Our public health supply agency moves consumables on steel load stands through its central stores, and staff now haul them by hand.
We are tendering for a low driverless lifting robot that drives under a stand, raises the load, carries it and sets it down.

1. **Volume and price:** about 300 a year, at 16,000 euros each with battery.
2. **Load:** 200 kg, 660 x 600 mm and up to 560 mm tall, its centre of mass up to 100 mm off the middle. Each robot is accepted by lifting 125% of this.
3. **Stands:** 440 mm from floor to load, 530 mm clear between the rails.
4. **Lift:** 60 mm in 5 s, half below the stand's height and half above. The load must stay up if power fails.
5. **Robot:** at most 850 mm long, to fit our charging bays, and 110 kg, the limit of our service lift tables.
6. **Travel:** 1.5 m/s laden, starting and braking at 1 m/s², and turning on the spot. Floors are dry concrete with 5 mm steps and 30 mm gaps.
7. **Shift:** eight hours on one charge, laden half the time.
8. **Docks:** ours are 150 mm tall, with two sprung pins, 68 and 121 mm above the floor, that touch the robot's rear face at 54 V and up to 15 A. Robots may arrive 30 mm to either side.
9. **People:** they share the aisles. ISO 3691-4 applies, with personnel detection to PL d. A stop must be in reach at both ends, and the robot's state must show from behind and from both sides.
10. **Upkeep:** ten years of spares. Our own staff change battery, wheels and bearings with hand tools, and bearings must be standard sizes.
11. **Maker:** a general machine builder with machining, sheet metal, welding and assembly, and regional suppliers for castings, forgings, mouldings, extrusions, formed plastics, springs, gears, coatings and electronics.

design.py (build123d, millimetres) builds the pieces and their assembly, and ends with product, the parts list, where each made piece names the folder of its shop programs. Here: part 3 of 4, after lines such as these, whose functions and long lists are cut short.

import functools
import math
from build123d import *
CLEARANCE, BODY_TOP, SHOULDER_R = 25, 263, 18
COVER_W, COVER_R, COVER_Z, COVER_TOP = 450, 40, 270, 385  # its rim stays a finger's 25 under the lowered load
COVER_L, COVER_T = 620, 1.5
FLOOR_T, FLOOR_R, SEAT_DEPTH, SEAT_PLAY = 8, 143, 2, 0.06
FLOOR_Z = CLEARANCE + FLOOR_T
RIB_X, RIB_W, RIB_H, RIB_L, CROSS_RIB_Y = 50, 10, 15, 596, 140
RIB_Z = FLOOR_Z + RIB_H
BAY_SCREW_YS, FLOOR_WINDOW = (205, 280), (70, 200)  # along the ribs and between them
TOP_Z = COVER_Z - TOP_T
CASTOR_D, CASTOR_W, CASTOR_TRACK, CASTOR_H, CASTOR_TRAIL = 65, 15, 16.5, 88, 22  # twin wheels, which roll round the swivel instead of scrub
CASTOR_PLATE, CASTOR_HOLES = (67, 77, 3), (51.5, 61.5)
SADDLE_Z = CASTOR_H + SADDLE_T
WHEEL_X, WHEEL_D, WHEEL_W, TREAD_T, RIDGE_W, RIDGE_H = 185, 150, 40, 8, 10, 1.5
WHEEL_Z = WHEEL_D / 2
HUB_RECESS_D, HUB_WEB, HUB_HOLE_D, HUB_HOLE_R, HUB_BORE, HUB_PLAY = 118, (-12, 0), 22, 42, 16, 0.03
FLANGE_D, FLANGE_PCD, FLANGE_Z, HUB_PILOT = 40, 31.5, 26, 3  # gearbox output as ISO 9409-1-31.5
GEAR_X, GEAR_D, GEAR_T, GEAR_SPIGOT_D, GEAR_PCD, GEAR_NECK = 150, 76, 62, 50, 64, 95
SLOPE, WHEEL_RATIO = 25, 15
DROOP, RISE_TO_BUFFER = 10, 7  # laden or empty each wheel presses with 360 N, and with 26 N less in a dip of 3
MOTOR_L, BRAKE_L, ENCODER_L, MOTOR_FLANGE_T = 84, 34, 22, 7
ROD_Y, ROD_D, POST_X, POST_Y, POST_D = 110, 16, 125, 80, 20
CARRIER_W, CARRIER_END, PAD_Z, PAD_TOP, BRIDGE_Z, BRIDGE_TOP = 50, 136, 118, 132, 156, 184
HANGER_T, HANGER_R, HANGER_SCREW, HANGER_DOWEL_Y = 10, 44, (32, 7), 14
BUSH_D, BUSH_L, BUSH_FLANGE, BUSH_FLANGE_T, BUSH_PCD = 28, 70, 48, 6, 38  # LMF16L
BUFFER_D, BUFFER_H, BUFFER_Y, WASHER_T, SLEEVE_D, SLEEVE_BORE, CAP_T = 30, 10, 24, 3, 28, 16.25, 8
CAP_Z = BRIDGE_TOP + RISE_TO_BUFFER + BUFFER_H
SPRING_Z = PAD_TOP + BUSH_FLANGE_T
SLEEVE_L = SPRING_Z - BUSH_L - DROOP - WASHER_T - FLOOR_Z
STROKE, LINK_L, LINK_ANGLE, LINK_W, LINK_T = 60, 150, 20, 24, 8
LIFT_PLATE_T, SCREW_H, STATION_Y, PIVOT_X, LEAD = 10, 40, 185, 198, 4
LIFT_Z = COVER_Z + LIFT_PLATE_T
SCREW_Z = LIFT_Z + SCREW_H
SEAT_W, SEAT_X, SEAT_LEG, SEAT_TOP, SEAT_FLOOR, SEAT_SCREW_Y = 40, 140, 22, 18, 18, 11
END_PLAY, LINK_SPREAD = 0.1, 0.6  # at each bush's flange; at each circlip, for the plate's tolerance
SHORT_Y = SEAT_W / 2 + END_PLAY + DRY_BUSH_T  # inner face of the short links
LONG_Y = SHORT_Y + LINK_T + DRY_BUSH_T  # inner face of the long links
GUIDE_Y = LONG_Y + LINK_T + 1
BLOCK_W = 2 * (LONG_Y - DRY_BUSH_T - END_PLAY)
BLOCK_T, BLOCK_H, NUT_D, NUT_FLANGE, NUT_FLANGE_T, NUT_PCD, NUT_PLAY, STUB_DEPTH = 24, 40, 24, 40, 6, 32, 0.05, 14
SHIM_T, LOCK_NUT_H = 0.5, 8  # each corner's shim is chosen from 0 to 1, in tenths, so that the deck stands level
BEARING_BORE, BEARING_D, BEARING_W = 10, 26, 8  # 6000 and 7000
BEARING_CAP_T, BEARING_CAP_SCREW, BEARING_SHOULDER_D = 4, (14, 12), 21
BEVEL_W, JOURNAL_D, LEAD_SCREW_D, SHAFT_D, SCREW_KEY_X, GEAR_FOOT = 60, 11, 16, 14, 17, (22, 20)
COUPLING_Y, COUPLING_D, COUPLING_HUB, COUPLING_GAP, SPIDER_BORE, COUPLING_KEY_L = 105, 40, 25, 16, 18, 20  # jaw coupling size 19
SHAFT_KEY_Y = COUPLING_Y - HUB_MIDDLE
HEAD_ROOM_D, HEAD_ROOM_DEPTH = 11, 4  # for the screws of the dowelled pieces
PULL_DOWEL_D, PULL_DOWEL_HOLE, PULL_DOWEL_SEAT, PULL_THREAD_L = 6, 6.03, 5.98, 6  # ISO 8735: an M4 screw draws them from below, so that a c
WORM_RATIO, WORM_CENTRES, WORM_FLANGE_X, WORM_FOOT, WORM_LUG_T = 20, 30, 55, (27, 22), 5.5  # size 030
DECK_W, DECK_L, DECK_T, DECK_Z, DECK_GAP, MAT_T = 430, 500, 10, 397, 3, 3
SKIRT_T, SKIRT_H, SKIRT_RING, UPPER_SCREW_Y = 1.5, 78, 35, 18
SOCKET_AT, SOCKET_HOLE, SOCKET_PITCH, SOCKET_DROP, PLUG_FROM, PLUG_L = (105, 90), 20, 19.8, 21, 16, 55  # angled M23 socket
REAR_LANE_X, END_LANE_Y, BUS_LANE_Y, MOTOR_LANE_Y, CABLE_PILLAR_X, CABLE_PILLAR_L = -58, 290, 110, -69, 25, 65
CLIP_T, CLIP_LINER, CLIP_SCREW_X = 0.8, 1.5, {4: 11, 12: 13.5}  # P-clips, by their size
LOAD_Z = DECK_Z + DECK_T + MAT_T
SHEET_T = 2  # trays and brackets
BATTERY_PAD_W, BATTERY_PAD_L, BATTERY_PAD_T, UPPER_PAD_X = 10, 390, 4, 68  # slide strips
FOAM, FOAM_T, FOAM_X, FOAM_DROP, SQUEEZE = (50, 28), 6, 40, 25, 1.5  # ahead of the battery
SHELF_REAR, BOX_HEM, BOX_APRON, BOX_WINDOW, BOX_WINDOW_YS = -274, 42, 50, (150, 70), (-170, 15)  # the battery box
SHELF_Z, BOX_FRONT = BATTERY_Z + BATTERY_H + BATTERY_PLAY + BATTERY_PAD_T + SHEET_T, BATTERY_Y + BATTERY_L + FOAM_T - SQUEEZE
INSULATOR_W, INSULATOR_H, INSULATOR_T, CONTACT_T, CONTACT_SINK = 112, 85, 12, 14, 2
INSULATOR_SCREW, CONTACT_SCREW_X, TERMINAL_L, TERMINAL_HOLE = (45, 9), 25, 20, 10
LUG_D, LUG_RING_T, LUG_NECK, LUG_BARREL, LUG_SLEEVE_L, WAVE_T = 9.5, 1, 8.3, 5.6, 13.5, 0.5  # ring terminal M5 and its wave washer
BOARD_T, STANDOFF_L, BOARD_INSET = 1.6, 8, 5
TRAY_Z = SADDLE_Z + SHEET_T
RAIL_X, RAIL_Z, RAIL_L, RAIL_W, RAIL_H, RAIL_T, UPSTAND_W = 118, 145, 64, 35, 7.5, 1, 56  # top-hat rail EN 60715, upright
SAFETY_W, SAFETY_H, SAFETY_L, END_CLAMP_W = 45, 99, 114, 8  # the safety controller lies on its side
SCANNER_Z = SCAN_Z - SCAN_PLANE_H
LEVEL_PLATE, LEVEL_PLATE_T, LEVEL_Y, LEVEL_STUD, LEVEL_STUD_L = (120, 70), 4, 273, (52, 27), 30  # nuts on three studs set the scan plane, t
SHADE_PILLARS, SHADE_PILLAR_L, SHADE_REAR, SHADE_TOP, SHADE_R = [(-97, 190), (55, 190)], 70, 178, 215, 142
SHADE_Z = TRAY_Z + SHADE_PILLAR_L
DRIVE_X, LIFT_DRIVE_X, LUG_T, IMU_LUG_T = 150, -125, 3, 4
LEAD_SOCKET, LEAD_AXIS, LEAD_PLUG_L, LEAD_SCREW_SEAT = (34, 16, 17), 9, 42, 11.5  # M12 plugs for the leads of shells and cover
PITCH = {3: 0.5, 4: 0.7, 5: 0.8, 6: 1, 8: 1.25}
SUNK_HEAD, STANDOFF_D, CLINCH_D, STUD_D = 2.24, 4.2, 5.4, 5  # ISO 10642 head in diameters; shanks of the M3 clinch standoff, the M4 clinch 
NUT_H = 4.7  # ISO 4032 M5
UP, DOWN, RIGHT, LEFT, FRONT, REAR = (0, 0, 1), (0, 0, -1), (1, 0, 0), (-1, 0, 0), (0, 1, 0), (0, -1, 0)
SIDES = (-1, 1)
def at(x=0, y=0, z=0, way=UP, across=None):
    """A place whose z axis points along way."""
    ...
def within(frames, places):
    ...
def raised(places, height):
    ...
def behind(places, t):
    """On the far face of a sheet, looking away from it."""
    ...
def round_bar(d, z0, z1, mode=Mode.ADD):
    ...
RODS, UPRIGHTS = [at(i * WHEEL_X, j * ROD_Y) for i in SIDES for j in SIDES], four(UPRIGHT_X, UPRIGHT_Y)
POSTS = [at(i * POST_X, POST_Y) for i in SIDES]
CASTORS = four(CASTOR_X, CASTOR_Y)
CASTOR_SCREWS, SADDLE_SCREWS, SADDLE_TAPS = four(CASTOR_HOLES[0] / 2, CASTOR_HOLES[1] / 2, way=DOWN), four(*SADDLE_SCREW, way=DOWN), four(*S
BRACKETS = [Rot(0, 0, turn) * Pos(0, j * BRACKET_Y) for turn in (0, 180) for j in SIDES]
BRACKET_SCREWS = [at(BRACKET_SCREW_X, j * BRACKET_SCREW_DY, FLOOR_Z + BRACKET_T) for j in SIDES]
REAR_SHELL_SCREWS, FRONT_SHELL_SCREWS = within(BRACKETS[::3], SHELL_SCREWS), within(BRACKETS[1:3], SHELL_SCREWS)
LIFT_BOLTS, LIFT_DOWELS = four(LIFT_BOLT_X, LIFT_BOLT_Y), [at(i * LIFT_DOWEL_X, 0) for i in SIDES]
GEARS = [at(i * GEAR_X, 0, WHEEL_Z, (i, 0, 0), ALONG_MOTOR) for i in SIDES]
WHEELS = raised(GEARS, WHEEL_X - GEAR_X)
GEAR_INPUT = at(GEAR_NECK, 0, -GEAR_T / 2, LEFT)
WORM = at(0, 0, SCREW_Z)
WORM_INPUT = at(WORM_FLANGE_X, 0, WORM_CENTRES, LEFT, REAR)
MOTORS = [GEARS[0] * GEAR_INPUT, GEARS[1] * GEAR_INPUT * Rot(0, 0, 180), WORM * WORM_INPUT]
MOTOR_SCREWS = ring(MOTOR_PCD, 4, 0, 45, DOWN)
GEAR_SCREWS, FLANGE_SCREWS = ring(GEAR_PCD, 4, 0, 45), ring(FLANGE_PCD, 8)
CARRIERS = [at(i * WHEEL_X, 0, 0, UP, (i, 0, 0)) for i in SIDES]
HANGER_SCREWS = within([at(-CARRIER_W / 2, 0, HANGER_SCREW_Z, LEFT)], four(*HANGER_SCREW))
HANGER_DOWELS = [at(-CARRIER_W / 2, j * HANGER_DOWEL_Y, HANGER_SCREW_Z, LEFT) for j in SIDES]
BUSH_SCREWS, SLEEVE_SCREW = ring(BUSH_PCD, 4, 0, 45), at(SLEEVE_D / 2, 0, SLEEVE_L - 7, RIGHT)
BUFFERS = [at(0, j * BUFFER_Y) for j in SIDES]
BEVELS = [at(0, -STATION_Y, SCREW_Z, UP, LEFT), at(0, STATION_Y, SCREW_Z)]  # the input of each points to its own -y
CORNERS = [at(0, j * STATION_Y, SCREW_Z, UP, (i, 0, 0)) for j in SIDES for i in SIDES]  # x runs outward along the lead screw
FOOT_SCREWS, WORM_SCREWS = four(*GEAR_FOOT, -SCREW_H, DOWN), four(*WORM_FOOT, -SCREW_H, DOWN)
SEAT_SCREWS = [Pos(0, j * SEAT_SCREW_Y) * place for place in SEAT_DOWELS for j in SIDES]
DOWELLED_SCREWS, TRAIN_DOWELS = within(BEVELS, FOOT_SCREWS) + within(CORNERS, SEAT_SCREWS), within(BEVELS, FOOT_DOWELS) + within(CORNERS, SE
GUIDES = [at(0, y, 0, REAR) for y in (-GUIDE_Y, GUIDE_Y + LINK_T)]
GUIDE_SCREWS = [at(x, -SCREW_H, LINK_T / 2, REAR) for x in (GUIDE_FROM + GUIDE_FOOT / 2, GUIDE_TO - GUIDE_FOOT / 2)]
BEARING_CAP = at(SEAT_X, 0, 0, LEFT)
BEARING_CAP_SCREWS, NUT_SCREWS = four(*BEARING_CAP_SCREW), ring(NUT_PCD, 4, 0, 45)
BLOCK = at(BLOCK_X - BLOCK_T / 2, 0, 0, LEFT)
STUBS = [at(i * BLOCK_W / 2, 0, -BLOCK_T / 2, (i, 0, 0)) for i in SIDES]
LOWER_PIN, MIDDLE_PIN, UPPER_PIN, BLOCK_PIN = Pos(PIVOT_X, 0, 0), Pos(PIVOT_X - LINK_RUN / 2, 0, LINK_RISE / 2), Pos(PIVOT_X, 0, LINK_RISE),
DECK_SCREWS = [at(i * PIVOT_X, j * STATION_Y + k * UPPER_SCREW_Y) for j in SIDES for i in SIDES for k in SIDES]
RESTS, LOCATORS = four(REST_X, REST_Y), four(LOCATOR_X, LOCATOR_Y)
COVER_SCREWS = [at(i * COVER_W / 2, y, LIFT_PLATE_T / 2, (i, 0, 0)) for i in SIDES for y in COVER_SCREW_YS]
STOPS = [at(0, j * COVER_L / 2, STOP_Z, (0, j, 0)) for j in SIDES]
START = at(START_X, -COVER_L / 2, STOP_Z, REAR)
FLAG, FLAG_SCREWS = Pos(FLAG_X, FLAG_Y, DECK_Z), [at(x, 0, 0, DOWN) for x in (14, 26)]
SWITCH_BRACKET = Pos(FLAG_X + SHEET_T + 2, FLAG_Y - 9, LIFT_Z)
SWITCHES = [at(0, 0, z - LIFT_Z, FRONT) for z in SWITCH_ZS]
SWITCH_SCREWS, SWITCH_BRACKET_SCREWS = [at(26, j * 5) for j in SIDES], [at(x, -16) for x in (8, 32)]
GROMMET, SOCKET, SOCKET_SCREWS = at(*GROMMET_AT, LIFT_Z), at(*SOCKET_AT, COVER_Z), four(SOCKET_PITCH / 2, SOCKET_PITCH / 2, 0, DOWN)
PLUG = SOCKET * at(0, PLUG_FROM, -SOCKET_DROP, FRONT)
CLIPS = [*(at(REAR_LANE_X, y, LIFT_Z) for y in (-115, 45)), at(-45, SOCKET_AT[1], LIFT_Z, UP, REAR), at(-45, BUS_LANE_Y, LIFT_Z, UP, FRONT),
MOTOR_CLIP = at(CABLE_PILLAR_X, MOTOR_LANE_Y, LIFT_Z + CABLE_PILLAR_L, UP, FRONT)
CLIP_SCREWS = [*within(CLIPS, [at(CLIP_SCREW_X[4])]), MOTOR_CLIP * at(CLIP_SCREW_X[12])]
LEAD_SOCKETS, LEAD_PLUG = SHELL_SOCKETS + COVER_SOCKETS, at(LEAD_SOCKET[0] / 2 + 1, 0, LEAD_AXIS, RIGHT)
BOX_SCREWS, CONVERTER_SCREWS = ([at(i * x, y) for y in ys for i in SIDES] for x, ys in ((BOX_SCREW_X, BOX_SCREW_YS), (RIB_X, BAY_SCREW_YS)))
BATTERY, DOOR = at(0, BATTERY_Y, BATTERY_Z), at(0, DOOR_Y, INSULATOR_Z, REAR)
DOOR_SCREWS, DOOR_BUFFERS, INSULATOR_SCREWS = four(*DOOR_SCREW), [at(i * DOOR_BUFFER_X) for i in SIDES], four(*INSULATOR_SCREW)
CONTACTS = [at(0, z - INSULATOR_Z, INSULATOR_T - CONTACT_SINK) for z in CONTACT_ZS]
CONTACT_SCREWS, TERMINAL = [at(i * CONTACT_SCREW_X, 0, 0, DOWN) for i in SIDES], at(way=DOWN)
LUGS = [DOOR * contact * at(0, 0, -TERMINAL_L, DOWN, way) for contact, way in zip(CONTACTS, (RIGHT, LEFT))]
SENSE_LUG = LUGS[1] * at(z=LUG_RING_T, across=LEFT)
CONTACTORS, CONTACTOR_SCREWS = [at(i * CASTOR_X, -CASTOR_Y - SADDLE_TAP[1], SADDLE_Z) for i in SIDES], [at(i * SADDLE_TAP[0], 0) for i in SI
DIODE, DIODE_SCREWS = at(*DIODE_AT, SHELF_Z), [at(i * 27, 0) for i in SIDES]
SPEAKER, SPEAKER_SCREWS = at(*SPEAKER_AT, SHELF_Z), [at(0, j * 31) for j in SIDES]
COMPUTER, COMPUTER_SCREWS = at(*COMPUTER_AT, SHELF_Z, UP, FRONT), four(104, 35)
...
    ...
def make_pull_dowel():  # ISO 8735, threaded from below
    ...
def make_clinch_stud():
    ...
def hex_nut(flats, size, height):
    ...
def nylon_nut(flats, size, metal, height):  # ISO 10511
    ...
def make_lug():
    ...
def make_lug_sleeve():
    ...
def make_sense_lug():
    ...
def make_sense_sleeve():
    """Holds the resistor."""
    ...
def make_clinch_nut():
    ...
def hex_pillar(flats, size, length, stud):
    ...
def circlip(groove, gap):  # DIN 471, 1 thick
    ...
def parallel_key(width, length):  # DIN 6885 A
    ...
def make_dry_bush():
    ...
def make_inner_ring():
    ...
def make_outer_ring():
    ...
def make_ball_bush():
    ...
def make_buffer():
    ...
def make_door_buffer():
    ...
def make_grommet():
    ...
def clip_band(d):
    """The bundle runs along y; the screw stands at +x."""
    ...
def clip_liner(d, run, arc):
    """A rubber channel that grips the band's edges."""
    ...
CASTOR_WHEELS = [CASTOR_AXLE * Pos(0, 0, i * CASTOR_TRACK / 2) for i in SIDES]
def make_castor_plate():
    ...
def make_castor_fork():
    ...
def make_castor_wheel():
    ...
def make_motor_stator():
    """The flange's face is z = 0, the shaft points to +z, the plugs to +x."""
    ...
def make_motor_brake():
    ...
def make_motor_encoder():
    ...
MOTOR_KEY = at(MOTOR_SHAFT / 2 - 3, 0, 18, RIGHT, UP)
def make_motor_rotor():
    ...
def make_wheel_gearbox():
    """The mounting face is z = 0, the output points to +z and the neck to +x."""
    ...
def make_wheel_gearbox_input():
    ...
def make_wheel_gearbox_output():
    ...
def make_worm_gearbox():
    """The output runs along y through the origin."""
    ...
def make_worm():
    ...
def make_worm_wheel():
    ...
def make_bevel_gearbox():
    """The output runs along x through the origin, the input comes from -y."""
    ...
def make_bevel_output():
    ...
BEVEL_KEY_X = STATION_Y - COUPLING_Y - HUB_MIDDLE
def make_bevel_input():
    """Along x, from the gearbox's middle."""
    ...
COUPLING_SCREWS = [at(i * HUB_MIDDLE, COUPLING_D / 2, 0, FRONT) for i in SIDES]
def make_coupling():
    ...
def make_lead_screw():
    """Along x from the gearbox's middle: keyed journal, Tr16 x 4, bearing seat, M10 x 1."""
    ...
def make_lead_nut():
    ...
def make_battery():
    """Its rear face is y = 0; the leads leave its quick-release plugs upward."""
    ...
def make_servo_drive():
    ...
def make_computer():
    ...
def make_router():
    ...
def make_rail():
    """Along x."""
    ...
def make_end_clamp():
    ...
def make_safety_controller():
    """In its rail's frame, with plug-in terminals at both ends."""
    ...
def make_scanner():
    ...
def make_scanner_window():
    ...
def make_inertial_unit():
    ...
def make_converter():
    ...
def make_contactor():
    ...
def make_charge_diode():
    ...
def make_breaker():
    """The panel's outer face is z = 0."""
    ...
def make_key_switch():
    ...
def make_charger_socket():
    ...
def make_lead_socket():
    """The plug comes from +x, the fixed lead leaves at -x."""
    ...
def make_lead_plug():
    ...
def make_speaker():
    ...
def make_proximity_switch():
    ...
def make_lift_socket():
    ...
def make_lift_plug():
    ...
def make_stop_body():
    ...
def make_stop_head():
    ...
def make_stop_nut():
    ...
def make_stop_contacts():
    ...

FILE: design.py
def make_panel_button():
    with BuildPart() as button:
        round_bar(25, 0, 2.2)
        chamfer(button.edges().group_by(Axis.Z)[-1], 1.2)
        round_bar(17, 0, 2.5)
        round_bar(22, -16, 0)
        round_bar(18, -37, -16)
    return button.part


if __name__ == "__main__":
    def copies(places, piece):
        return [place * piece for place in places]

    def both_links(pin, link_y, out=False):
        """On the inner face of the two links at a pin, looking inward; or beyond their outer faces, looking out."""
        return [pin * (at(0, j * (link_y + LINK_T + LINK_SPREAD + 0.05), 0, (0, j, 0)) if out else at(0, j * link_y, 0, (0, -j, 0))) for j in SIDES]

    along_y = at(way=FRONT)
    shaft_frame = at(0, 0, SCREW_Z, UP, FRONT)
    bevel_inputs = within(BEVELS, [at(across=REAR)])
    couplings = [shaft_frame * Pos(j * COUPLING_Y, 0, 0) for j in SIDES]
    long_links = [BLOCK_PIN * Rot(0, -LINK_ANGLE, 0) * at(0, y, 0, FRONT) for y in (-LONG_Y - LINK_T, LONG_Y)]
    short_links = [LOWER_PIN * Rot(0, LINK_ANGLE - 180, 0) * at(0, y, 0, FRONT) for y in (-SHORT_Y - LINK_T, SHORT_Y)]
    blocks = within(CORNERS, [BLOCK])
    stubs = within(blocks, STUBS)
    rollers = raised(stubs, GUIDE_Y - BLOCK_W / 2)
    screw_bearings = within(CORNERS, [at(SEAT_X - 0.1 + k * BEARING_W, 0, 0, RIGHT) for k in range(2)])
    castors = raised(CASTORS, CASTOR_H)
    bushes = raised(RODS, PAD_TOP)
    sleeves = within(CARRIERS, [Pos(0, j * ROD_Y, FLOOR_Z) for j in SIDES])
    contacts = within([DOOR], CONTACTS)
    lug_tops = raised([LUGS[0], SENSE_LUG], LUG_RING_T)
    pads = [Pos(i * x, SHELF_REAR + BATTERY_PAD_L / 2, z) for x, z in ((RIB_X, RIB_Z), (UPPER_PAD_X, SHELF_Z - SHEET_T - BATTERY_PAD_T)) for i in SIDES]
    switches = within([SWITCH_BRACKET], SWITCHES)
    inner_ring, outer_ring, lead_screw, lead_nut, dry_bush = make_inner_ring(), make_outer_ring(), make_lead_screw(), make_lead_nut(), make_dry_bush()

    assembly = Compound(children=[
        Pos(0, 0, CLEARANCE) * make_floor_plate(),  # Floor plate-1
        *copies([Pos(i * RIB_X, 0, FLOOR_Z) for i in SIDES], make_long_rib()),  # Long rib
        *copies([Pos(0, j * CROSS_RIB_Y, FLOOR_Z) for j in SIDES], make_cross_rib()),  # Cross rib
        *copies(raised(UPRIGHTS, FLOOR_Z - SEAT_DEPTH), make_upright()),  # Upright
        *copies(from_below(RODS + POSTS + UPRIGHTS, CLEARANCE), sunk_screw(8, 20)),  # Floor screw
        Pos(0, 0, TOP_Z) * make_top_plate(),  # Top plate-1
        *copies(raised(UPRIGHTS, COVER_Z), sunk_screw(8, 20)),  # Top plate screw
        *copies(raised(CASTORS, FLOOR_Z), make_castor_seat()),  # Castor seat
        *copies(from_below(within(CASTORS, SADDLE_SCREWS), CLEARANCE), sunk_screw(5, 20)),  # Castor seat screw
        *copies(castors, make_castor_plate()),  # Castor plate
        *copies(castors, make_castor_fork()),  # Castor fork
        *copies(within(castors, CASTOR_WHEELS), make_castor_wheel()),  # Castor wheel
        *copies(raised(within(castors, CASTOR_SCREWS), CASTOR_PLATE[2]), cap_screw(8, 16)),  # Castor screw
        *copies(raised(RODS, FLOOR_Z - SEAT_DEPTH), make_guide_rod()),  # Guide rod
        *copies(raised(POSTS, FLOOR_Z - SEAT_DEPTH), make_cap_post()),  # Cap post
        *copies(sleeves, make_stop_sleeve()),  # Stop sleeve
        *copies(within(sleeves, [SLEEVE_SCREW]), set_screw(4, 6)),  # Sleeve set screw
        *copies(raised(sleeves, SLEEVE_L), make_stop_washer()),  # Stop washer
        *copies(raised(RODS, SPRING_Z), make_spring()),  # Suspension spring
        Pos(-WHEEL_X, 0, CAP_Z) * make_left_cap_plate(),  # Left cap plate-1
        Pos(WHEEL_X, 0, CAP_Z) * make_right_cap_plate(),  # Right cap plate-1
        *copies(raised(RODS + POSTS, CAP_Z + CAP_T), cap_screw(8, 20)),  # Cap plate screw
        *copies(from_below(within(CARRIERS, BUFFERS), CAP_Z), make_buffer()),  # Buffer
        *copies(CARRIERS, make_carrier()),  # Wheel carrier
        *copies(bushes, make_ball_bush()),  # Linear ball bush
        *copies(raised(within(bushes, BUSH_SCREWS), BUSH_FLANGE_T - 4), cap_screw(4, 12)),  # Ball bush screw
        *copies([at(x, 0, WHEEL_Z, RIGHT) for x in (-GEAR_X - HANGER_T, GEAR_X)], make_hanger()),  # Hanger
        *copies(raised(within(CARRIERS, HANGER_SCREWS), HANGER_T), cap_screw(6, 20)),  # Hanger screw
        *copies(raised(within(CARRIERS, HANGER_DOWELS), -8), dowel(5, 16)),  # Hanger dowel
        *copies(GEARS, make_wheel_gearbox()),  # Wheel gearbox
        *copies(MOTORS[:2], make_wheel_gearbox_input()),  # Wheel gearbox input
        *copies(GEARS, make_wheel_gearbox_output()),  # Wheel gearbox output
        *copies(raised(within(GEARS, GEAR_SCREWS), HANGER_T), cap_screw(6, 20)),  # Wheel gearbox screw
        *copies(WHEELS, make_wheel_hub()),  # Wheel hub
        *copies(WHEELS, make_wheel_tread()),  # Wheel tread
        *copies(raised(within(WHEELS, FLANGE_SCREWS), HUB_WEB[1]), cap_screw(5, 16)),  # Wheel screw
        *copies(MOTORS, make_motor_stator()),  # Motor stator
        *copies(MOTORS, make_motor_rotor()),  # Motor rotor
        *copies(MOTORS, make_motor_brake()),  # Motor brake
        *copies(MOTORS, make_motor_encoder()),  # Motor encoder
        *copies(within(MOTORS, [MOTOR_KEY]), parallel_key(5, 20)),  # Motor key
        *copies(raised(within(MOTORS, MOTOR_SCREWS), MOTOR_FLANGE_T), cap_screw(5, 16)),  # Motor screw
        make_battery_box(),  # Battery box-1
        *copies(raised(BOX_SCREWS, FLOOR_Z + SHEET_T), button_screw(5, 10)),  # Battery box screw

        *copies(behind(BOX_NUTS + within([DOOR], INSULATOR_SCREWS) + TRAY_NUTS, SHEET_T), make_clinch_nut()),  # Clinch nut
        *copies(pads, make_battery_pad()),  # Battery pad
        *copies([at(i * FOAM_X, BOX_FRONT, SHELF_Z - FOAM_DROP, REAR) for i in SIDES], make_battery_foam()),  # Battery foam
        BATTERY * make_battery(),  # Battery-1
        DOOR * make_battery_retainer(),  # Battery retainer-1
        *copies(within([DOOR], DOOR_SCREWS), button_screw(4, 8)),  # Retainer screw
        *copies(behind(within([DOOR], DOOR_BUFFERS), SHEET_T), make_door_buffer()),  # Retainer buffer
        *copies(within([DOOR], DOOR_BUFFERS), button_screw(6, 8)),  # Retainer buffer screw
        *copies(STANDOFFS, tube(STANDOFF_D, 3, STANDOFF_L)),  # Board standoff
        POWER_PANEL * Pos(0, 0, STANDOFF_L) * make_power_board(),  # Power board-1
        MOTION_PANEL * Pos(0, 0, STANDOFF_L) * make_motion_board(),  # Motion board-1
        *copies(raised(STANDOFFS, STANDOFF_L + BOARD_T), button_screw(3, 6)),  # Board screw
        IMU * make_inertial_unit(),  # Inertial unit-1
        *copies(raised(within([IMU], IMU_SCREWS), IMU_LUG_T), button_screw(4, 8)),  # Inertial unit screw
        *copies(CONTACTORS, make_contactor()),  # Contactor
        *copies(raised(within(CONTACTORS, CONTACTOR_SCREWS), LUG_T), button_screw(4, 10)),  # Contactor screw
        DIODE * make_charge_diode(),  # Charge diode-1
        SPEAKER * make_speaker(),  # Speaker-1
        COMPUTER * make_computer(),  # Navigation computer-1
        ROUTER * make_router(),  # Wireless router-1
        *copies(raised(SHELF_UNIT_SCREWS, LUG_T), button_screw(4, 8)),  # Shelf unit screw
        DOOR * make_contact_block(),  # Contact block-1
        *copies(raised(within([DOOR], INSULATOR_SCREWS), INSULATOR_T), button_screw(4, 16)),  # Contact block screw
        *copies(contacts, make_charging_contact()),  # Charging contact
        *copies(raised(within(contacts, CONTACT_SCREWS), INSULATOR_T - CONTACT_SINK), button_screw(4, 16)),  # Contact screw
        *copies(within(contacts, [TERMINAL]), hex_pillar(8, 5, TERMINAL_L, 6)),  # Contact terminal
        *copies(LUGS, make_lug()),  # Ring lug
        *copies(LUGS, make_lug_sleeve()),  # Ring lug sleeve
        SENSE_LUG * make_sense_lug(),  # Sense lug-1
        SENSE_LUG * make_sense_sleeve(),  # Sense lug sleeve-1
        *copies(lug_tops, tube(10, 5.3, WAVE_T)),  # Terminal washer
        *copies(raised(lug_tops, WAVE_T), button_screw(5, 8)),  # Terminal screw
        Pos(0, sum(BAY_SCREW_YS) / 2, RIB_Z) * make_converter(),  # Converter-1
        *copies(raised(CONVERTER_SCREWS, RIB_Z + LUG_T), button_screw(5, 10)),  # Converter screw
        make_electronics_tray(),  # Electronics tray-1
        *copies(raised(TRAY_SCREWS, TRAY_Z), button_screw(4, 10)),  # Tray screw
        BREAKER * make_breaker(),  # Main breaker-1
        *copies(within([BREAKER], BREAKER_SCREWS), button_screw(3, 6)),  # Breaker screw
        RELEASE * make_key_switch(),  # Brake release-1
        RELEASE * Pos(0, 0, -SHEET_T) * make_stop_nut(),  # Brake release nut-1
        RELEASE * make_stop_contacts(),  # Brake release contacts-1
        CHARGER * make_charger_socket(),  # Charger socket-1
        CHARGER * Pos(0, 0, -SHEET_T - 4) * hex_nut(25, 21, 4),  # Charger socket nut-1
        RAIL * make_rail(),  # Rail-1
        *copies(raised(within([RAIL], RAIL_SCREWS), RAIL_T), button_screw(4, 8)),  # Rail screw
        RAIL * make_safety_controller(),  # Safety controller-1
        *copies([RAIL * at(i * (SAFETY_W + END_CLAMP_W) / 2) for i in SIDES], make_end_clamp()),  # End clamp
        *copies(raised(LEVEL_STUDS, SADDLE_Z), make_clinch_stud()),  # Levelling stud
        *copies(raised(LEVEL_STUDS, SCANNER_Z - LEVEL_PLATE_T - NUT_H), hex_nut(8, 5, NUT_H)),  # Levelling nut
        Pos(0, 0, SCANNER_Z) * make_scanner_bracket(),  # Scanner bracket-1
        *copies(raised(LEVEL_STUDS, SCANNER_Z), nylon_nut(8, 5, NUT_H, 6.2)),  # Levelling lock nut
        SCANNER * make_scanner(),  # Laser scanner-1
        SCANNER * make_scanner_window(),  # Scanner window-1
        *copies(raised(within([SCANNER], SCANNER_SCREWS), LEVEL_PLATE_T), button_screw(4, 10)),  # Scanner screw
        *copies(raised(SHADE_POSTS, TRAY_Z), hex_pillar(7, 4, SHADE_PILLAR_L, 8)),  # Shade pillar
        Pos(0, 0, SHADE_Z) * make_scanner_shade(),  # Scanner shade-1
        *copies(raised(SHADE_POSTS, SHADE_Z + SKIRT_T), button_screw(4, 8)),  # Shade screw
        *copies(DRIVES, make_servo_drive()),  # Servo drive
        *copies(raised(within(DRIVES, DRIVE_SCREWS), LUG_T), button_screw(4, 10)),  # Servo drive screw
        *copies(BRACKETS, make_shell_bracket()),  # Shell bracket
        *copies(within(BRACKETS, BRACKET_SCREWS), button_screw(5, 12)),  # Shell bracket screw
        *copies(LEAD_SOCKETS, make_lead_socket()),  # Lead socket
        *copies(raised(LEAD_SOCKETS, LEAD_SCREW_SEAT), cap_screw(4, 16)),  # Lead socket screw
        *copies(within(LEAD_SOCKETS, [LEAD_PLUG]), make_lead_plug()),  # Lead plug
        make_rear_shell(),  # Rear shell-1
        make_front_shell(),  # Front shell-1
        *copies(REAR_SHELL_SCREWS + FRONT_SHELL_SCREWS, button_screw(5, 8)),  # Shell screw
        *copies(LIGHTS, make_diffuser()),  # Light diffuser
        *copies(LIGHTS, make_light_tape()),  # Light tape
        make_safety_edge(),  # Safety edge-1
        make_rear_safety_edge(),  # Rear safety edge-1
        Pos(0, 0, COVER_Z) * make_lift_plate(),  # Lift plate-1
        *copies(raised(LIFT_BOLTS, LIFT_Z), cap_screw(6, 16)),  # Lift bolt
        *copies(raised(LIFT_DOWELS, TOP_Z), dowel(8, 16)),  # Lift dowel
        GROMMET * make_grommet(),  # Grommet-1
        SOCKET * make_lift_socket(),  # Lift socket-1
        *copies(raised(within([SOCKET], SOCKET_SCREWS), LUG_T), cap_screw(3, 10)),  # Lift socket screw
        PLUG * make_lift_plug(),  # Lift plug-1
        *copies(CLIPS, clip_band(4)),  # Small P-clip band
        *copies(CLIPS, clip_liner(4, 3.2, 268)),  # Small P-clip liner
        CLIP_SCREWS[-1] * Pos(0, 0, -CABLE_PILLAR_L) * hex_pillar(8, 5, CABLE_PILLAR_L, 8),  # Cable pillar-1
        MOTOR_CLIP * clip_band(12),  # Large P-clip band-1
        MOTOR_CLIP * clip_liner(12, 5.9, 289),  # Large P-clip liner-1
        *copies(raised(CLIP_SCREWS, 2 * CLIP_T + 0.2), button_screw(5, 8)),  # P-clip screw
        WORM * make_worm_gearbox(),  # Worm gearbox-1
        MOTORS[2] * make_worm(),  # Worm-1
        shaft_frame * make_worm_wheel(),  # Worm wheel-1
        shaft_frame * make_drive_shaft(),  # Drive shaft-1
        shaft_frame * Pos(0, 0, SHAFT_D / 2 - 3) * parallel_key(5, 25),  # Worm wheel key-1
        *copies(within([shaft_frame], [Pos(j * SHAFT_KEY_Y, 0, SHAFT_D / 2 - 3) for j in SIDES]) + within(bevel_inputs, [Pos(BEVEL_KEY_X, 0, SHAFT_D / 2 - 3)]), parallel_key(5, COUPLING_KEY_L)),  # Coupling key
        *copies(couplings, make_coupling()),  # Coupling
        *copies(raised(within(couplings, COUPLING_SCREWS), (SHAFT_D - COUPLING_D) / 2 + 10), set_screw(5, 10)),  # Coupling set screw
        *copies(BEVELS, make_bevel_gearbox()),  # Bevel gearbox
        *copies(bevel_inputs, make_bevel_input()),  # Bevel input
        *copies(BEVELS, make_bevel_output()),  # Bevel output
        *copies(raised(within(BEVELS, FOOT_SCREWS), LIFT_PLATE_T - HEAD_ROOM_DEPTH), button_screw(6, 16)),  # Bevel gearbox screw
        *copies(on_level(TRAIN_DOWELS, COVER_Z), make_pull_dowel()),  # Drive train dowel
        *copies(raised(within([WORM], WORM_SCREWS), LIFT_PLATE_T), sunk_screw(6, 25)),  # Worm gearbox screw
        *copies(behind(within([WORM], WORM_SCREWS), WORM_LUG_T), nylon_nut(10, 6, 5.2, 7)),  # Worm gearbox nut
        *copies(CORNERS[::2], lead_screw),  # Left-hand lead screw
        *copies(CORNERS[1::2], lead_screw),  # Right-hand lead screw
        *copies(blocks, make_nut_shim()),  # Nut shim
        *copies(raised(blocks[::2], SHIM_T), lead_nut),  # Left-hand lead nut
        *copies(raised(blocks[1::2], SHIM_T), lead_nut),  # Right-hand lead nut
        *copies(within(CORNERS, [Pos(SCREW_KEY_X, 0, JOURNAL_D / 2 - 2.5)]), parallel_key(4, 20)),  # Lead screw key
        *copies(screw_bearings, inner_ring),  # Thrust bearing inner ring
        *copies(screw_bearings, outer_ring),  # Thrust bearing outer ring
        *copies(raised(screw_bearings[1::2], BEARING_W), hex_nut(16, BEARING_BORE, LOCK_NUT_H)),  # Bearing lock nut
        *copies(CORNERS, make_lower_seat()),  # Lower seat
        *copies(raised(within(CORNERS, SEAT_SCREWS), LIFT_PLATE_T - HEAD_ROOM_DEPTH), button_screw(6, 16)),  # Lower seat screw
        *copies(raised(within(CORNERS, [BEARING_CAP]), 0.1), make_bearing_cap()),  # Bearing cap
        *copies(raised(within(within(CORNERS, [BEARING_CAP]), BEARING_CAP_SCREWS), BEARING_CAP_T + 0.1), cap_screw(4, 12)),  # Bearing cap screw
        *copies(raised(within(CORNERS, [BEARING_CAP]), BEARING_CAP_T + 0.1), make_stop_collar()),  # Stop collar
        *copies(blocks, make_moving_block()),  # Moving block
        *copies(raised(within(blocks, NUT_SCREWS), SHIM_T + NUT_FLANGE_T), cap_screw(4, 16)),  # Lead nut screw
        *copies(stubs, make_stub_axle()),  # Stub axle
        *copies(rollers, inner_ring),  # Guide wheel inner ring
        *copies(rollers, outer_ring),  # Guide wheel outer ring
        *copies(raised(rollers, BEARING_W + 0.05), circlip(9.6, 2.4)),  # Guide wheel circlip
        *copies(within(CORNERS, GUIDES), make_guide()),  # Wheel guide
        *copies(raised(within(within(CORNERS, GUIDES), GUIDE_SCREWS), LIFT_PLATE_T), sunk_screw(5, 20)),  # Guide screw
        *copies(within(CORNERS, long_links), make_long_link()),  # Long link
        *copies(within(CORNERS, short_links), make_short_link()),  # Short link
        *copies(within(CORNERS, [p for pin in (BLOCK_PIN, UPPER_PIN) for p in both_links(pin, LONG_Y)]), dry_bush),  # Long link bush
        *copies(within(CORNERS, [p for pin in (LOWER_PIN, MIDDLE_PIN) for p in both_links(pin, SHORT_Y)]), dry_bush),  # Short link bush
        *copies(within(CORNERS, [LOWER_PIN * along_y]), make_lower_pin()),  # Lower pin
        *copies(within(CORNERS, [MIDDLE_PIN * along_y]), make_middle_pin()),  # Middle pin
        *copies(within(CORNERS, [UPPER_PIN * along_y]), make_upper_pin()),  # Upper pin
        *copies(within(CORNERS, both_links(LOWER_PIN, SHORT_Y, True) + both_links(UPPER_PIN, LONG_Y, True)), circlip(11.5, 3.3)),  # Pin circlip
        *copies(within(CORNERS, [UPPER_PIN]), make_upper_seat()),  # Upper seat
        *copies(raised(RESTS, LIFT_Z), make_rest_post()),  # Rest post
        *copies(from_below(RESTS, COVER_Z), sunk_screw(6, 20)),  # Rest post screw
        SWITCH_BRACKET * make_switch_bracket(),  # Switch bracket-1
        *copies(raised(within([SWITCH_BRACKET], SWITCH_BRACKET_SCREWS), SHEET_T), button_screw(4, 10)),  # Switch bracket screw
        *copies(switches, make_proximity_switch()),  # Proximity switch
        *copies(raised(within(switches, SWITCH_SCREWS), 18), cap_screw(3, 25)),  # Proximity switch screw
        *copies(behind(within(switches, SWITCH_SCREWS), SHEET_T), nylon_nut(5.5, 3, 2.4, 4)),  # Proximity switch nut
        Pos(0, 0, DECK_Z) * make_skirt(),  # Skirt-1
        Pos(0, 0, DECK_Z) * make_deck(),  # Deck-1
        *copies(raised(DECK_SCREWS, DECK_Z + DECK_T), sunk_screw(5, 20)),  # Deck screw
        Pos(0, 0, DECK_Z + DECK_T) * make_deck_mat(),  # Deck mat-1
        FLAG * make_switch_flag(),  # Switch flag-1
        *copies(raised(within([FLAG], FLAG_SCREWS), SHEET_T), button_screw(4, 10)),  # Flag screw
        Pos(0, 0, COVER_Z) * make_lift_cover(),  # Lift cover-1
        Pos(0, 0, COVER_TOP - COVER_T) * make_cover_rim(),  # Cover rim-1
        *copies(within([Pos(0, 0, COVER_Z)], COVER_SCREWS), button_screw(4, 10)),  # Cover screw
        *copies(STOPS, make_stop_body()),  # Emergency stop body
        *copies(STOPS, make_stop_head()),  # Emergency stop head
        *copies(raised(STOPS, -COVER_T), make_stop_nut()),  # Emergency stop nut
        *copies(STOPS, make_stop_contacts()),  # Emergency stop contacts
        START * make_panel_button(),  # Start button-1
        START * Pos(0, 0, -COVER_T - 3) * hex_nut(25, 22, 3),  # Start button nut-1
        Pos(0, 0, LOAD_Z) * make_box(),  # Box-1
    ])

    def no(name, *numbers):
        return [f"{name}-{n}" for n in numbers]

    def lot(name, count, k=0):
        """The k-th run of so many copies."""
        return no(name, *range(k * count + 1, (k + 1) * count + 1))

    def made(material, finish, *names, **more):
        return {name: {"folder": name.lower().replace(" ", "_"), "material": material, "finish": finish, **more} for name in names}

    def standard(size, *names):
        return {name: {"bought": size} for name in names}

    def unit(name, material, finish, grams, threads=None, **more):
        return {"bought": name, "material": material, "finish": finish, "grams": grams, **({"threads": threads} if threads else {}), **more}

    def thread(places, d, depth, pitch=None, male=False):
        return [{"male": male, "d": d, "pitch": pitch or PITCH[d], "from": p.position, "to": (p * Pos(0, 0, -depth)).position} for p in places]

    def joint(name, kind, on, moves, place, travel=None, **more):
        return {"name": name, "type": kind, "on": on, "moves": moves, "at": place.position, "axis": place.z_axis.direction, **({"range": travel} if travel else {}), **more}

    def put(names, way=UP, travel=40):
        """One step; the way is a direction or a place, whose z axis counts."""
        return {"put": [names] if isinstance(names, str) else names, "from": way.z_axis.direction if isinstance(way, Location) else way, "travel": travel}

    def group(name, steps, way=UP, travel=150):
        return [{"group": name, "steps": steps}, put("@" + name, way, travel)]

    def pairs(first, second, kind):
        return [[a, b, kind] for a, b in zip(first, second)]

    STEEL, SHEET, ALU, PIN_STEEL, ZINC, BLACK, GREY = "mild steel S235", "steel DC01", "aluminium 6061-T6", "alloy steel 42CrMo4", "zinc steel", "black paint", "#9a9c99 paint"
    MOTOR = "brushless servo motor 60 mm, 48 V 400 W, 1.27 N m, peak 3.8 N m, 3000 rpm, with 2500-line encoder and 24 V spring brake 1.3 N m"
    WHEEL_GEAR = "right-angle gearbox 15:1, flange output on taper roller bearings, 35 N m"
    WORM_GEAR, BEVEL_GEAR = "worm gearbox size 030, 20:1, hollow output 14, 18 N m", "spiral bevel gearbox 60, 1:1, hollow output 11, 15 N m"
    LEFT_SCREW, RIGHT_SCREW = (f"lead screw Tr16 x 4 {hand} with machined ends and bronze flange nut" for hand in ("left-hand", "right-hand"))
    CASTOR = "low twin-wheel swivel castor, top plate 77 x 67, two wheels 65 x 15 polyurethane, 150 kg"
    STOP = "emergency stop button for a 22.3 hole, 40 mm head, twist release, 2 NC, 3 A"
    START_BUTTON = "stainless start button for a 22.3 hole, momentary, two poles, 24 V"
    KEY_SWITCH = "key switch for a 22.3 hole, two positions, the key comes out at off only, 1 NO + 1 NC, 24 V"
    CHARGER_SOCKET = "round panel socket for a 21 hole, two shrouded poles, 60 V 30 A, with cap and a pilot contact that the plug opens"
    RING_LUG = "crimp ring terminal M5, yellow, 4-6 mm2"
    RESISTOR_LUG = "ring terminal M5 with a flameproof resistor of 22 kilohm, 0.5 W, in its insulating sleeve"
    SCANNER_UNIT = "safety laser scanner PL d, 270 degrees, switched protective fields to 5 m, two safe outputs, Ethernet, 24 V 6 W"
    SMALL_CLIP, LARGE_CLIP = (f"P-clip {d} mm, band 12 wide, rubber-lined steel, M5" for d in CLIP_SCREW_X)
    THRUST = "angular-contact ball bearing 7000, 10 x 26 x 8, sealed"

    pieces = {
        **made(STEEL, "dark grey paint", "Floor plate", "Long rib", "Cross rib"),
        **made(STEEL, BLACK, "Top plate"),
        **made(STEEL, ZINC, "Upright", "Cap post", "Left cap plate", "Right cap plate", "Long link", "Short link", "Bearing cap", "Scanner bracket"),
        **made("structural steel S355", ZINC, "Shell bracket"),
        **made("stainless steel 304", "stainless steel", "Nut shim"),
        **made("steel C45", "blackened steel", "Wheel guide", "Moving block"),
        **made("hardened shaft steel", "ground steel", "Guide rod"),
        **made(PIN_STEEL, "blackened steel", "Lower pin", "Middle pin", "Upper pin", "Stub axle", "Drive shaft"),
        **made("spring steel", "blackened steel", "Suspension spring"),
        **made(ALU, "aluminium", "Castor seat", "Wheel carrier", "Hanger", "Wheel hub", "Lower seat", "Upper seat", "Rest post", "Stop sleeve", "Deck"),
        **made(ALU, "black anodised aluminium", "Lift plate"),
        **made("aluminium 5052-H32", BLACK, "Scanner shade"),
        **made("aluminium 5052-H32", GREY, "Skirt"),
        **made(SHEET, ZINC, "Battery box", "Battery retainer", "Electronics tray", "Switch bracket", "Switch flag"),
        **made(SHEET, GREY, "Lift cover", "Cover rim"),
        **made("ABS", "#e04a1c paint", "Rear shell", "Front shell"),
        **made("acrylic", "#b4f5a8 plastic", "Light diffuser"),
        **made("TPU", "#c8641e plastic", "Wheel tread"),
        **made("rubber NBR", "black rubber", "Deck mat", "Stop washer"),
        **made("ABS", "black plastic", "Battery pad"),
        **made("foam", "black rubber", "Battery foam"),
        **made("phenolic laminate", "black plastic", "Contact block"),
        **made("acetal (POM)", "white plastic", "Stop collar"),
        **made("brass C360", "nickel", "Charging contact"),
        **made("FR4", "green", "Power board", "Motion board"),
        "Box": unit("demonstration box 660 x 600 x 560, painted plywood", "plywood", "#d2aa0a paint", 8000, prop=True),
        **standard("ISO10642 M8x20", "Floor screw", "Top plate screw"),
        **standard("ISO10642 M6x25", "Worm gearbox screw"),
        **standard("ISO10642 M6x20", "Rest post screw"),
        **standard("ISO10642 M5x20", "Guide screw", "Deck screw", "Castor seat screw"),
        **standard("ISO4762 M8x20", "Cap plate screw"),
        **standard("ISO4762 M8x16", "Castor screw"),
        **standard("ISO4762 M6x20", "Hanger screw", "Wheel gearbox screw"),
        **standard("ISO4762 M6x16", "Lift bolt"),
        **standard("ISO4762 M5x16", "Wheel screw", "Motor screw"),
        **standard("ISO4762 M4x16", "Lead nut screw", "Lead socket screw"),
        **standard("ISO4762 M4x12", "Ball bush screw", "Bearing cap screw"),
        **standard("ISO4762 M3x25", "Proximity switch screw"),
        **standard("ISO4762 M3x10", "Lift socket screw"),
        **standard("ISO7380 M6x16", "Bevel gearbox screw", "Lower seat screw"),
        **standard("ISO7380 M6x8", "Retainer buffer screw"),
        **standard("ISO7380 M5x12", "Shell bracket screw"),
        **standard("ISO7380 M5x10", "Battery box screw", "Converter screw"),
        **standard("ISO7380 M5x8", "Shell screw", "P-clip screw", "Terminal screw"),
        **standard("ISO7380 M4x16", "Contact block screw", "Contact screw"),
        **standard("ISO7380 M4x10", "Servo drive screw", "Switch bracket screw", "Flag screw", "Cover screw", "Scanner screw", "Tray screw", "Contactor screw"),
        **standard("ISO7380 M4x8", "Shade screw", "Retainer screw", "Inertial unit screw", "Shelf unit screw", "Rail screw"),
        **standard("ISO7380 M3x6", "Board screw", "Breaker screw"),
        **standard("ISO4026 M5x10", "Coupling set screw"),
        **standard("ISO4026 M4x6", "Sleeve set screw"),
        **standard("ISO7040 M6", "Worm gearbox nut"),
        **standard("ISO7040 M5", "Levelling lock nut"),
        **standard("ISO10511 M3", "Proximity switch nut"),
        **standard("ISO4032 M5", "Levelling nut"),
        **standard("STUD M5x30", "Levelling stud"),
        **standard("CLINCH M4", "Clinch nut"),
        **standard("DIN137 M5", "Terminal washer"),
        "Bearing lock nut": unit("shaft lock nut M10 x 1, 16 across flats, with locking set screw", "steel C45", "blackened steel", 9, thread([at(z=LOCK_NUT_H)], 10, LOCK_NUT_H, 1)),
        **standard("ISO2338 5x16", "Hanger dowel"),
        "Drive train dowel": unit("pull dowel ISO 8735 6 m6 x 16, hardened, with M4 thread", "bearing steel", "ground steel", 3, thread([at(way=DOWN)], 4, PULL_THREAD_L)),
        **standard("ISO2338 8x16", "Lift dowel"),
        **standard("STANDOFF M3x8", "Board standoff"),
        **standard("BEARING 6000", "Guide wheel inner ring", "Guide wheel outer ring"),
        "Thrust bearing inner ring": unit(THRUST, "bearing steel", "ground steel", 6),
        "Thrust bearing outer ring": unit(THRUST, "bearing steel", "ground steel", 13),
        "Linear ball bush": unit("linear ball bush 16 x 28 x 70, long, flanged, 1230 N", "bearing steel", "ground steel", 190),
        **{name: unit("flanged composite bush 12 x 14 x 9, flange 20", "mild steel strip with sintered bronze and PTFE lining", "tin-plated steel", 4) for name in ("Long link bush", "Short link bush")},
        "Pin circlip": unit("shaft circlip DIN 471 12 x 1, groove 11.5 x 1.1", "spring steel", "blackened spring steel", 0.5),
        "Guide wheel circlip": unit("shaft circlip DIN 471 10 x 1, groove 9.6 x 1.1", "spring steel", "blackened spring steel", 0.4),
        **{name: unit(f"parallel key DIN6885 A {w} x {w} x {length}, steel C45", "steel C45", "bright steel", grams) for name, w, length, grams in (("Motor key", 5, 20, 3.7), ("Worm wheel key", 5, 25, 4.7), ("Coupling key", 5, COUPLING_KEY_L, 3.7), ("Lead screw key", 4, 20, 2.4))},
        "Shade pillar": unit("hexagon pillar M4 x 70 with stud 8, brass", "brass", "brass", 25, thread([at()], 4, 8, male=True) + thread([at(z=SHADE_PILLAR_L)], 4, 8.5)),
        "Cable pillar": unit("hexagon pillar M5 x 65 with stud 8, brass", "brass", "brass", 30, thread([at()], 5, 8, male=True) + thread([at(z=CABLE_PILLAR_L)], 5, 8.5)),
        "Contact terminal": unit("hexagon pillar M5 x 20 with stud 6, brass", "brass", "brass", 9, thread([at()], 5, 6, male=True) + thread([at(z=TERMINAL_L)], 5, 8.5)),
        "Ring lug": unit(RING_LUG, "copper, tinned", "tin", 1.4),
        "Ring lug sleeve": unit(RING_LUG, "pvc", "yellow plastic", 0.2),
        "Sense lug": unit(RESISTOR_LUG, "copper, tinned", "tin", 0.9),
        "Sense lug sleeve": unit(RESISTOR_LUG, "pvc", "red plastic", 0.6),
        "Rail": unit("top-hat rail EN 60715 35 x 7.5, 64 long, with two holes", ZINC, ZINC, 22),
        "End clamp": unit("end clamp for a 35 mm rail, 8 wide, spring clip", "PA6", "grey plastic", 8),
        "Small P-clip band": unit(SMALL_CLIP, ZINC, ZINC, 3.9),
        "Small P-clip liner": unit(SMALL_CLIP, "rubber", "black rubber", 0.5, flexible=True),
        "Large P-clip band": unit(LARGE_CLIP, ZINC, ZINC, 5.9),
        "Large P-clip liner": unit(LARGE_CLIP, "rubber", "black rubber", 1.3, flexible=True),
        "Lift socket": unit("angled panel socket M23, 19 poles, 60 V 7 A", "zinc", "nickel", 70, thread([at(0, PLUG_FROM + 12, -SOCKET_DROP, FRONT)], 23, 13, 1, True)),
        "Lift plug": unit("cable plug M23, 19 poles, 60 V 7 A, with coupling nut and cable clamp", "brass", "nickel", 90, thread([at(z=12)], 23, 12, 1)),
        "Lead socket": unit("socket M12 in a screw-on block, with lead, 8 poles, 30 V 2 A", "PA6", "black plastic", 18, thread(raised([LEAD_PLUG], 9), 12, 10, 1, True)),
        "Lead plug": unit("cable plug M12, 8 poles, 30 V 2 A, with coupling nut", "brass", "nickel", 16, thread([at(z=9)], 12, 9, 1)),
        "Buffer": unit("polyurethane stop buffer 30 x 10, 80 Shore A, 1300 N/mm, stud M6 x 6", "polyurethane", "black rubber", 18, thread([at()], 6, 6, male=True)),
        "Retainer buffer": unit("rubber stop buffer 20 x 20, 55 Shore A, 76 N/mm, with tapped hole M6", "rubber", "black rubber", 11, thread([at(way=DOWN)], 6, 7)),
        "Grommet": unit("rubber grommet for a 30 mm hole, 30 x 24, 2 mm panel", "rubber", "black rubber", 4.2, flexible=True),
        "Castor plate": unit(CASTOR, ZINC, ZINC, 200),
        "Castor fork": unit(CASTOR, ZINC, ZINC, 220),
        "Castor wheel": unit(CASTOR, "polyurethane", "#c8641e plastic", 75),
        "Motor stator": unit(MOTOR, "aluminium", "black paint", 900),
        "Motor rotor": unit(MOTOR, "steel", "bright steel", 380),
        "Motor brake": unit(MOTOR, "steel", "dark grey paint", 350),
        "Motor encoder": unit(MOTOR, "PA6", "black plastic", 70),
        "Wheel gearbox": unit(WHEEL_GEAR, "aluminium", "aluminium", 1200, thread(GEAR_SCREWS, 6, 13) + thread(within([GEAR_INPUT], MOTOR_SCREWS), 5, 12)),
        "Wheel gearbox input": unit(WHEEL_GEAR, "steel", "bright steel", 140),
        "Wheel gearbox output": unit(WHEEL_GEAR, "steel", "bright steel", 720, thread(raised(FLANGE_SCREWS, FLANGE_Z), 5, 10)),
        "Worm gearbox": unit(WORM_GEAR, "aluminium", "#2f5d9e paint", 750, thread(within([WORM_INPUT], MOTOR_SCREWS), 5, 12)),
        "Worm": unit(WORM_GEAR, "steel", "bright steel", 150),
        "Worm wheel": unit(WORM_GEAR, "bronze", "bronze", 300),
        "Bevel gearbox": unit(BEVEL_GEAR, "aluminium", "aluminium", 600, thread(FOOT_SCREWS, 6, 13)),
        "Bevel input": unit(BEVEL_GEAR, "steel", "bright steel", 100),
        "Bevel output": unit(BEVEL_GEAR, "steel", "bright steel", 150),
        "Coupling": unit("jaw coupling size 19, 40 x 66, keyed bores 14, 17 N m, peak 34 N m", "aluminium", "aluminium", 150, thread(COUPLING_SCREWS, 5, (COUPLING_D - SHAFT_D) / 2)),

        **{f"{hand} lead screw": unit(name, "steel C45", "bright steel", 170, thread([at(SEAT_X + 2 * BEARING_W + LOCK_NUT_H, 0, 0, RIGHT)], 10, LOCK_NUT_H + 1, 1, True)) for hand, name in (("Left-hand", LEFT_SCREW), ("Right-hand", RIGHT_SCREW))},
        **{f"{hand} lead nut": unit(name, "bronze", "bronze", 110) for hand, name in (("Left-hand", LEFT_SCREW), ("Right-hand", RIGHT_SCREW))},
        "Battery": unit("lithium iron phosphate battery 48 V 20 Ah with handle, management board, protection, thermistor, CAN, wake input and a charge port of its own, fused at 30 A", "cells in a case", "#2a55a0 plastic", 10000),
        "Servo drive": unit("servo drive 48 V 15 A, peak 35 A, CANopen, with two-channel safe torque off, quick-stop input, encoder input and output, and 24 V brake terminals", "aluminium", "black paint", 330),
        "Navigation computer": unit("fanless navigation computer 24 V 25 W, CAN, two Ethernet ports that feed 24 V", "aluminium", "aluminium", 950),
        "Wireless router": unit("wireless router 24 V 3 W with aerial", "ABS", "white plastic", 90),
        "Safety controller": unit("two-channel safety controller PL e, rail module 45 x 99 x 114, with speed and ramp monitor (SS1) for two encoders, 24 V 4 W", "PC", "yellow plastic", 400),
        "Laser scanner": unit(SCANNER_UNIT, "aluminium", "yellow paint", 650, thread(SCANNER_SCREWS, 4, 8)),
        "Scanner window": unit(SCANNER_UNIT, "PC", "black plastic", 150),
        "Inertial unit": unit("inertial measurement unit, six axes, 5 V 0.2 W", "aluminium", "red paint", 45),
        "Converter": unit("DC-DC converter 48 V to 24 V, 10 A", "aluminium", "aluminium", 480),
        "Contactor": unit("sealed DC contactor 50 A with mirror contact, coil 24 V 3 W", "PA6", "black plastic", 170),
        "Charge diode": unit("ideal-diode module 80 V 50 A, 2 milliohm, reverse current under 0.1 mA, with shrouded studs", "aluminium", "black paint", 70),
        "Main breaker": unit("panel main switch and circuit breaker 80 V 40 A, lockable, with shrouded studs", "PA6", "black plastic", 75, thread(raised(BREAKER_SCREWS, -SHEET_T), 3, 6)),
        "Brake release": unit(KEY_SWITCH, "zinc", "chrome", 36, thread([at(z=-SHEET_T)], 22, 11, 1.5, True)),
        "Brake release nut": unit(KEY_SWITCH, "pa6", "grey plastic", 4, thread([at()], 22, 6, 1.5)),
        "Brake release contacts": unit(KEY_SWITCH, "pa6", "grey plastic", 28),
        "Charger socket": unit(CHARGER_SOCKET, "PA6", "black plastic", 22, thread([at()], 21, 18, 1, True)),
        "Charger socket nut": unit(CHARGER_SOCKET, "PA6", "black plastic", 2, thread([at(z=4)], 21, 4, 1)),
        "Speaker": unit("warning speaker with voice module, 24 V 3 W", "ABS", "black plastic", 70),
        "Proximity switch": unit("inductive proximity switch 18 x 18, 4 mm, 24 V", "ABS", "#2a55a0 plastic", 25),
        "Light tape": unit("green LED tape potted in polyurethane, 24 V 3 W", "polyurethane", "#b4f5a8 plastic", 11),
        "Safety edge": unit("safety edge 55 x 40, skinned foam, shaped and self-adhesive, two channels", "polyurethane foam", "black rubber", 260),
        "Rear safety edge": unit("rear safety edge 59 x 40, skinned foam, shaped and self-adhesive, two channels", "polyurethane foam", "black rubber", 280),
        "Emergency stop body": unit(STOP, "pa6", "black plastic", 14, thread([at(z=-0.5)], 22, 12.5, 1.5, True)),
        "Emergency stop head": unit(STOP, "pa6", "red plastic", 14),
        "Emergency stop nut": unit(STOP, "pa6", "grey plastic", 4, thread([at()], 22, 6, 1.5)),
        "Emergency stop contacts": unit(STOP, "pa6", "grey plastic", 28),
        "Start button": unit(START_BUTTON, "stainless steel 304", "stainless steel", 34, thread([at()], 22, 16, 1, True)),
        "Start button nut": unit(START_BUTTON, "nickel brass", "nickel", 5, thread([at(z=3)], 22, 3, 1)),
    }

    def motor(k):
        return [f"Motor {part}-{k + 1}" for part in ("stator", "brake", "encoder", "rotor")]

    bodies, joints, loops, couples, stops, springs, drives = {"frame": ["Floor plate-1"]}, [], [], [], [], [], []
    joins = [
        *(["Floor plate-1", rib, "weld"] for rib in lot("Long rib", 2) + lot("Cross rib", 2)),  # stitched fillet welds
        ["Lift cover-1", "Cover rim-1", "weld"],  # TIG corner weld, ground flush
        *pairs(lot("Wheel hub", 2), lot("Wheel tread", 2), "overmould"),
        *([f"Hanger dowel-{n + 1}", f"Wheel carrier-{n // 2 + 1}", "press"] for n in range(4)),
        *([pin, "Top plate-1", "press"] for pin in lot("Lift dowel", 2)),
        *pairs(lot("Board standoff", 8), ["Battery box-1"] * 4 + ["Electronics tray-1"] * 4, "press"),  # clinched
        *pairs(lot("Clinch nut", 24), ["Battery box-1"] * 16 + ["Battery retainer-1"] * 4 + ["Electronics tray-1"] * 4, "press"),  # clinched
        *([stud, "Electronics tray-1", "press"] for stud in lot("Levelling stud", 3)),  # clinched
        *([clip, "Rail-1", "clamp"] for clip in lot("End clamp", 2)),
        *([pin, "Lift plate-1", "press"] for pin in lot("Drive train dowel", 12)),
        *pairs(lot("Stop collar", 4), lot("Bearing cap", 4), "press"),
        *([light, "Rear shell-1", "glue"] for light in lot("Light diffuser", 2)),
        *pairs(lot("Light tape", 2), lot("Light diffuser", 2), "glue"),  # its lit face, with clear adhesive
        ["Safety edge-1", "Front shell-1", "glue"],
        ["Rear safety edge-1", "Rear shell-1", "glue"],
        ["Deck mat-1", "Deck-1", "glue"],
        *pairs(lot("Battery pad", 4), lot("Long rib", 2) + ["Battery box-1"] * 2, "glue"),
        *([foam, "Battery box-1", "glue"] for foam in lot("Battery foam", 2)),
        ["Grommet-1", "Lift plate-1", "snap"],
        *([f"Stub axle-{n + 1}", f"Moving block-{n // 2 + 1}", "press"] for n in range(8)),
        *([f"Long link bush-{n + 1}", f"Long link-{n // 4 * 2 + n % 2 + 1}", "press"] for n in range(16)),
        *([f"Short link bush-{n + 1}", f"Short link-{n // 4 * 2 + n % 2 + 1}", "press"] for n in range(16)),
        *pairs(lot("Guide wheel circlip", 8), lot("Stub axle", 8), "snap"),  # circlips are set with pliers
        *([f"Pin circlip-{n + 1}", f"{('Lower', 'Upper')[n % 4 // 2]} pin-{n // 4 + 1}", "snap"] for n in range(16)),
        *([f"Middle pin-{n // 2 + 1}", f"Long link-{n + 1}", "press"] for n in range(8)),
        *pairs(lot("Stop washer", 4), lot("Stop sleeve", 4), "glue"),
        ["Box-1", "Deck mat-1", "rests"],
    ]

    # ---- Castors and drive units
    PLACES = ("rear left", "rear right", "front left", "front right")
    castor_wheels = []
    for k, name in enumerate(PLACES):
        fork = f"{name} fork"
        bodies[fork] = no("Castor fork", k + 1)
        joints += [joint(f"{name} swivel", "hinge", "frame", fork, castors[k])]
        for n, (copy, place) in enumerate(zip(lot("Castor wheel", 2, k), CASTOR_WHEELS), 1):
            wheel = f"{name} castor wheel {n}"
            bodies[wheel] = [copy]
            joints += [joint(wheel, "hinge", fork, wheel, castors[k] * place)]
            castor_wheels += [[wheel, copy]]
    drive_units = []
    for k, (side, i) in enumerate(zip(("left", "right"), SIDES)):
        n, carrier, wheel, rotor, outward, inward = k + 1, f"{side} carrier", f"{side} wheel", f"{side} rotor", (i, 0, 0), (-i, 0, 0)
        bodies[carrier] = [f"Wheel carrier-{n}", f"Hanger-{n}", f"Wheel gearbox-{n}", *motor(k)[:3], *lot("Linear ball bush", 2, k), *lot("Ball bush screw", 8, k), *lot("Hanger screw", 4, k), *lot("Hanger dowel", 2, k), *lot("Wheel gearbox screw", 4, k), *lot("Motor screw", 4, k)]
        bodies[wheel] = [f"Wheel gearbox output-{n}", f"Wheel hub-{n}", f"Wheel tread-{n}", *lot("Wheel screw", 8, k)]
        bodies[rotor] = [f"Motor rotor-{n}", f"Motor key-{n}", f"Wheel gearbox input-{n}"]
        joints += [
            joint(f"{side} suspension", "slide", "frame", carrier, at(i * WHEEL_X, 0, PAD_TOP), [-DROOP, RISE_TO_BUFFER]),
            joint(wheel, "hinge", carrier, wheel, at(i * WHEEL_X, 0, WHEEL_Z, LEFT)),
            joint(rotor, "hinge", carrier, rotor, MOTORS[k]),
        ]
        couples += [{"follows": rotor, "drive": wheel, "ratio": i * WHEEL_RATIO, "between": [f"Wheel gearbox input-{n}", f"Wheel gearbox output-{n}"], "unit": True}]
        stops += [{"joint": f"{side} suspension", "at": RISE_TO_BUFFER, "between": [f"Wheel carrier-{n}", f"Buffer-{2 * n}"]}, {"joint": f"{side} suspension", "at": -DROOP, "between": [f"Linear ball bush-{2 * n}", f"Stop washer-{3 * k + 1}"]}]
        springs += [{"copy": name, "from": [carrier, [i * WHEEL_X, j * ROD_Y, SPRING_Z]], "to": ["frame", [i * WHEEL_X, j * ROD_Y, CAP_Z]]} for name, j in zip(lot("Suspension spring", 2, k), SIDES)]
        drives += [{"joint": wheel, "by": [f"Motor stator-{n}", f"Motor rotor-{n}"], "rated": 17, "peak": 50, "speed": 1146, "brake": True}]  # 1.27 N m x 15 x 0.9; 1.5 m/s
        backward = (MOTORS[k] * Rot(180, 0, 0))
        drive_units += group(f"{side} drive unit", [
            put([f"Wheel gearbox-{n}", f"Wheel gearbox input-{n}", f"Wheel gearbox output-{n}"]),
            *group(f"{side} motor", [put(motor(k)), put(f"Motor key-{n}", MOTORS[k] * MOTOR_KEY)], backward, 50),
            put(lot("Motor screw", 4, k), backward),
            put(f"Hanger-{n}", outward),
            put(lot("Wheel gearbox screw", 4, k), outward),
            *group(f"{side} bridge", [put(f"Wheel carrier-{n}"), put(lot("Hanger dowel", 2, k), inward), put(lot("Linear ball bush", 2, k), UP, 80), put(lot("Ball bush screw", 8, k))], outward, 60),
            put(lot("Hanger screw", 4, k), inward),
            *group(f"{side} tyred wheel", [put(f"Wheel hub-{n}"), {"put": [f"Wheel tread-{n}"], "in_place": "poured"}], outward, 70),  # injected round the primed hub
            put(lot("Wheel screw", 8, k), outward),
        ], UP, 220)

    # ---- Lift
    bodies["deck"] = ["Deck-1", "Skirt-1", "Deck mat-1", "Switch flag-1", *lot("Flag screw", 2), *lot("Deck screw", 8), *lot("Upper seat", 4), *lot("Upper pin", 4), *(clip for k in range(4) for clip in lot("Pin circlip", 2, 2 * k + 1)), "Box-1"]
    bodies["lift rotor"] = ["Motor rotor-3", "Motor key-3", "Worm-1"]
    bodies["lift shaft"] = ["Drive shaft-1", "Worm wheel-1", "Worm wheel key-1", *lot("Coupling", 2), *lot("Coupling key", 4), *lot("Coupling set screw", 4), *lot("Bevel input", 2)]
    joints += [
        joint("lift", "slide", "frame", "deck", at(0, 0, DECK_Z), [0, STROKE]),
        joint("lift rotor", "hinge", "frame", "lift rotor", MOTORS[2]),
        joint("lift shaft", "hinge", "frame", "lift shaft", WORM * along_y),
    ]
    stops += [{"joint": "lift", "at": 0, "between": ["Deck-1", "Rest post-1"]}]  # a switch ends the way up; the stop collars stand 2 mm further
    drives += [{"joint": "lift", "by": ["Motor stator-3", "Motor rotor-3"], "rated": 3300, "peak": 4700, "speed": 12, "brake": True}]  # at the foot of the stroke: 1.27 N m x 20 x 0.7 x 0.95, screws 35%; the current limit falls with the links' leverage, from 24 N m there to 8 at the top
    for k, (end, j) in enumerate(zip(("rear", "front"), SIDES)):
        bodies[f"{end} screws"] = [f"Bevel output-{k + 1}", f"Left-hand lead screw-{k + 1}", f"Right-hand lead screw-{k + 1}", *lot("Lead screw key", 2, k), *lot("Thrust bearing inner ring", 4, k), *lot("Bearing lock nut", 2, k)]
        joints += [joint(f"{end} screws", "hinge", "frame", f"{end} screws", at(0, j * STATION_Y, SCREW_Z, RIGHT))]
        couples += [
            *({"follows": f"{end} screws", "drive": f"{end} {hand.lower()} block", "ratio": -360 / LEAD, "between": [f"{hand}-hand lead screw-{k + 1}", f"{hand}-hand lead nut-{k + 1}"], "unit": True} for hand in ("Left", "Right")),
            {"follows": "lift shaft", "drive": f"{end} screws", "ratio": 1, "between": [f"Bevel input-{k + 1}", f"Bevel output-{k + 1}"], "unit": True},
        ]
    couples += [{"follows": "lift rotor", "drive": "lift shaft", "ratio": WORM_RATIO, "between": ["Worm-1", "Worm wheel-1"], "unit": True}]
    corner_units = []
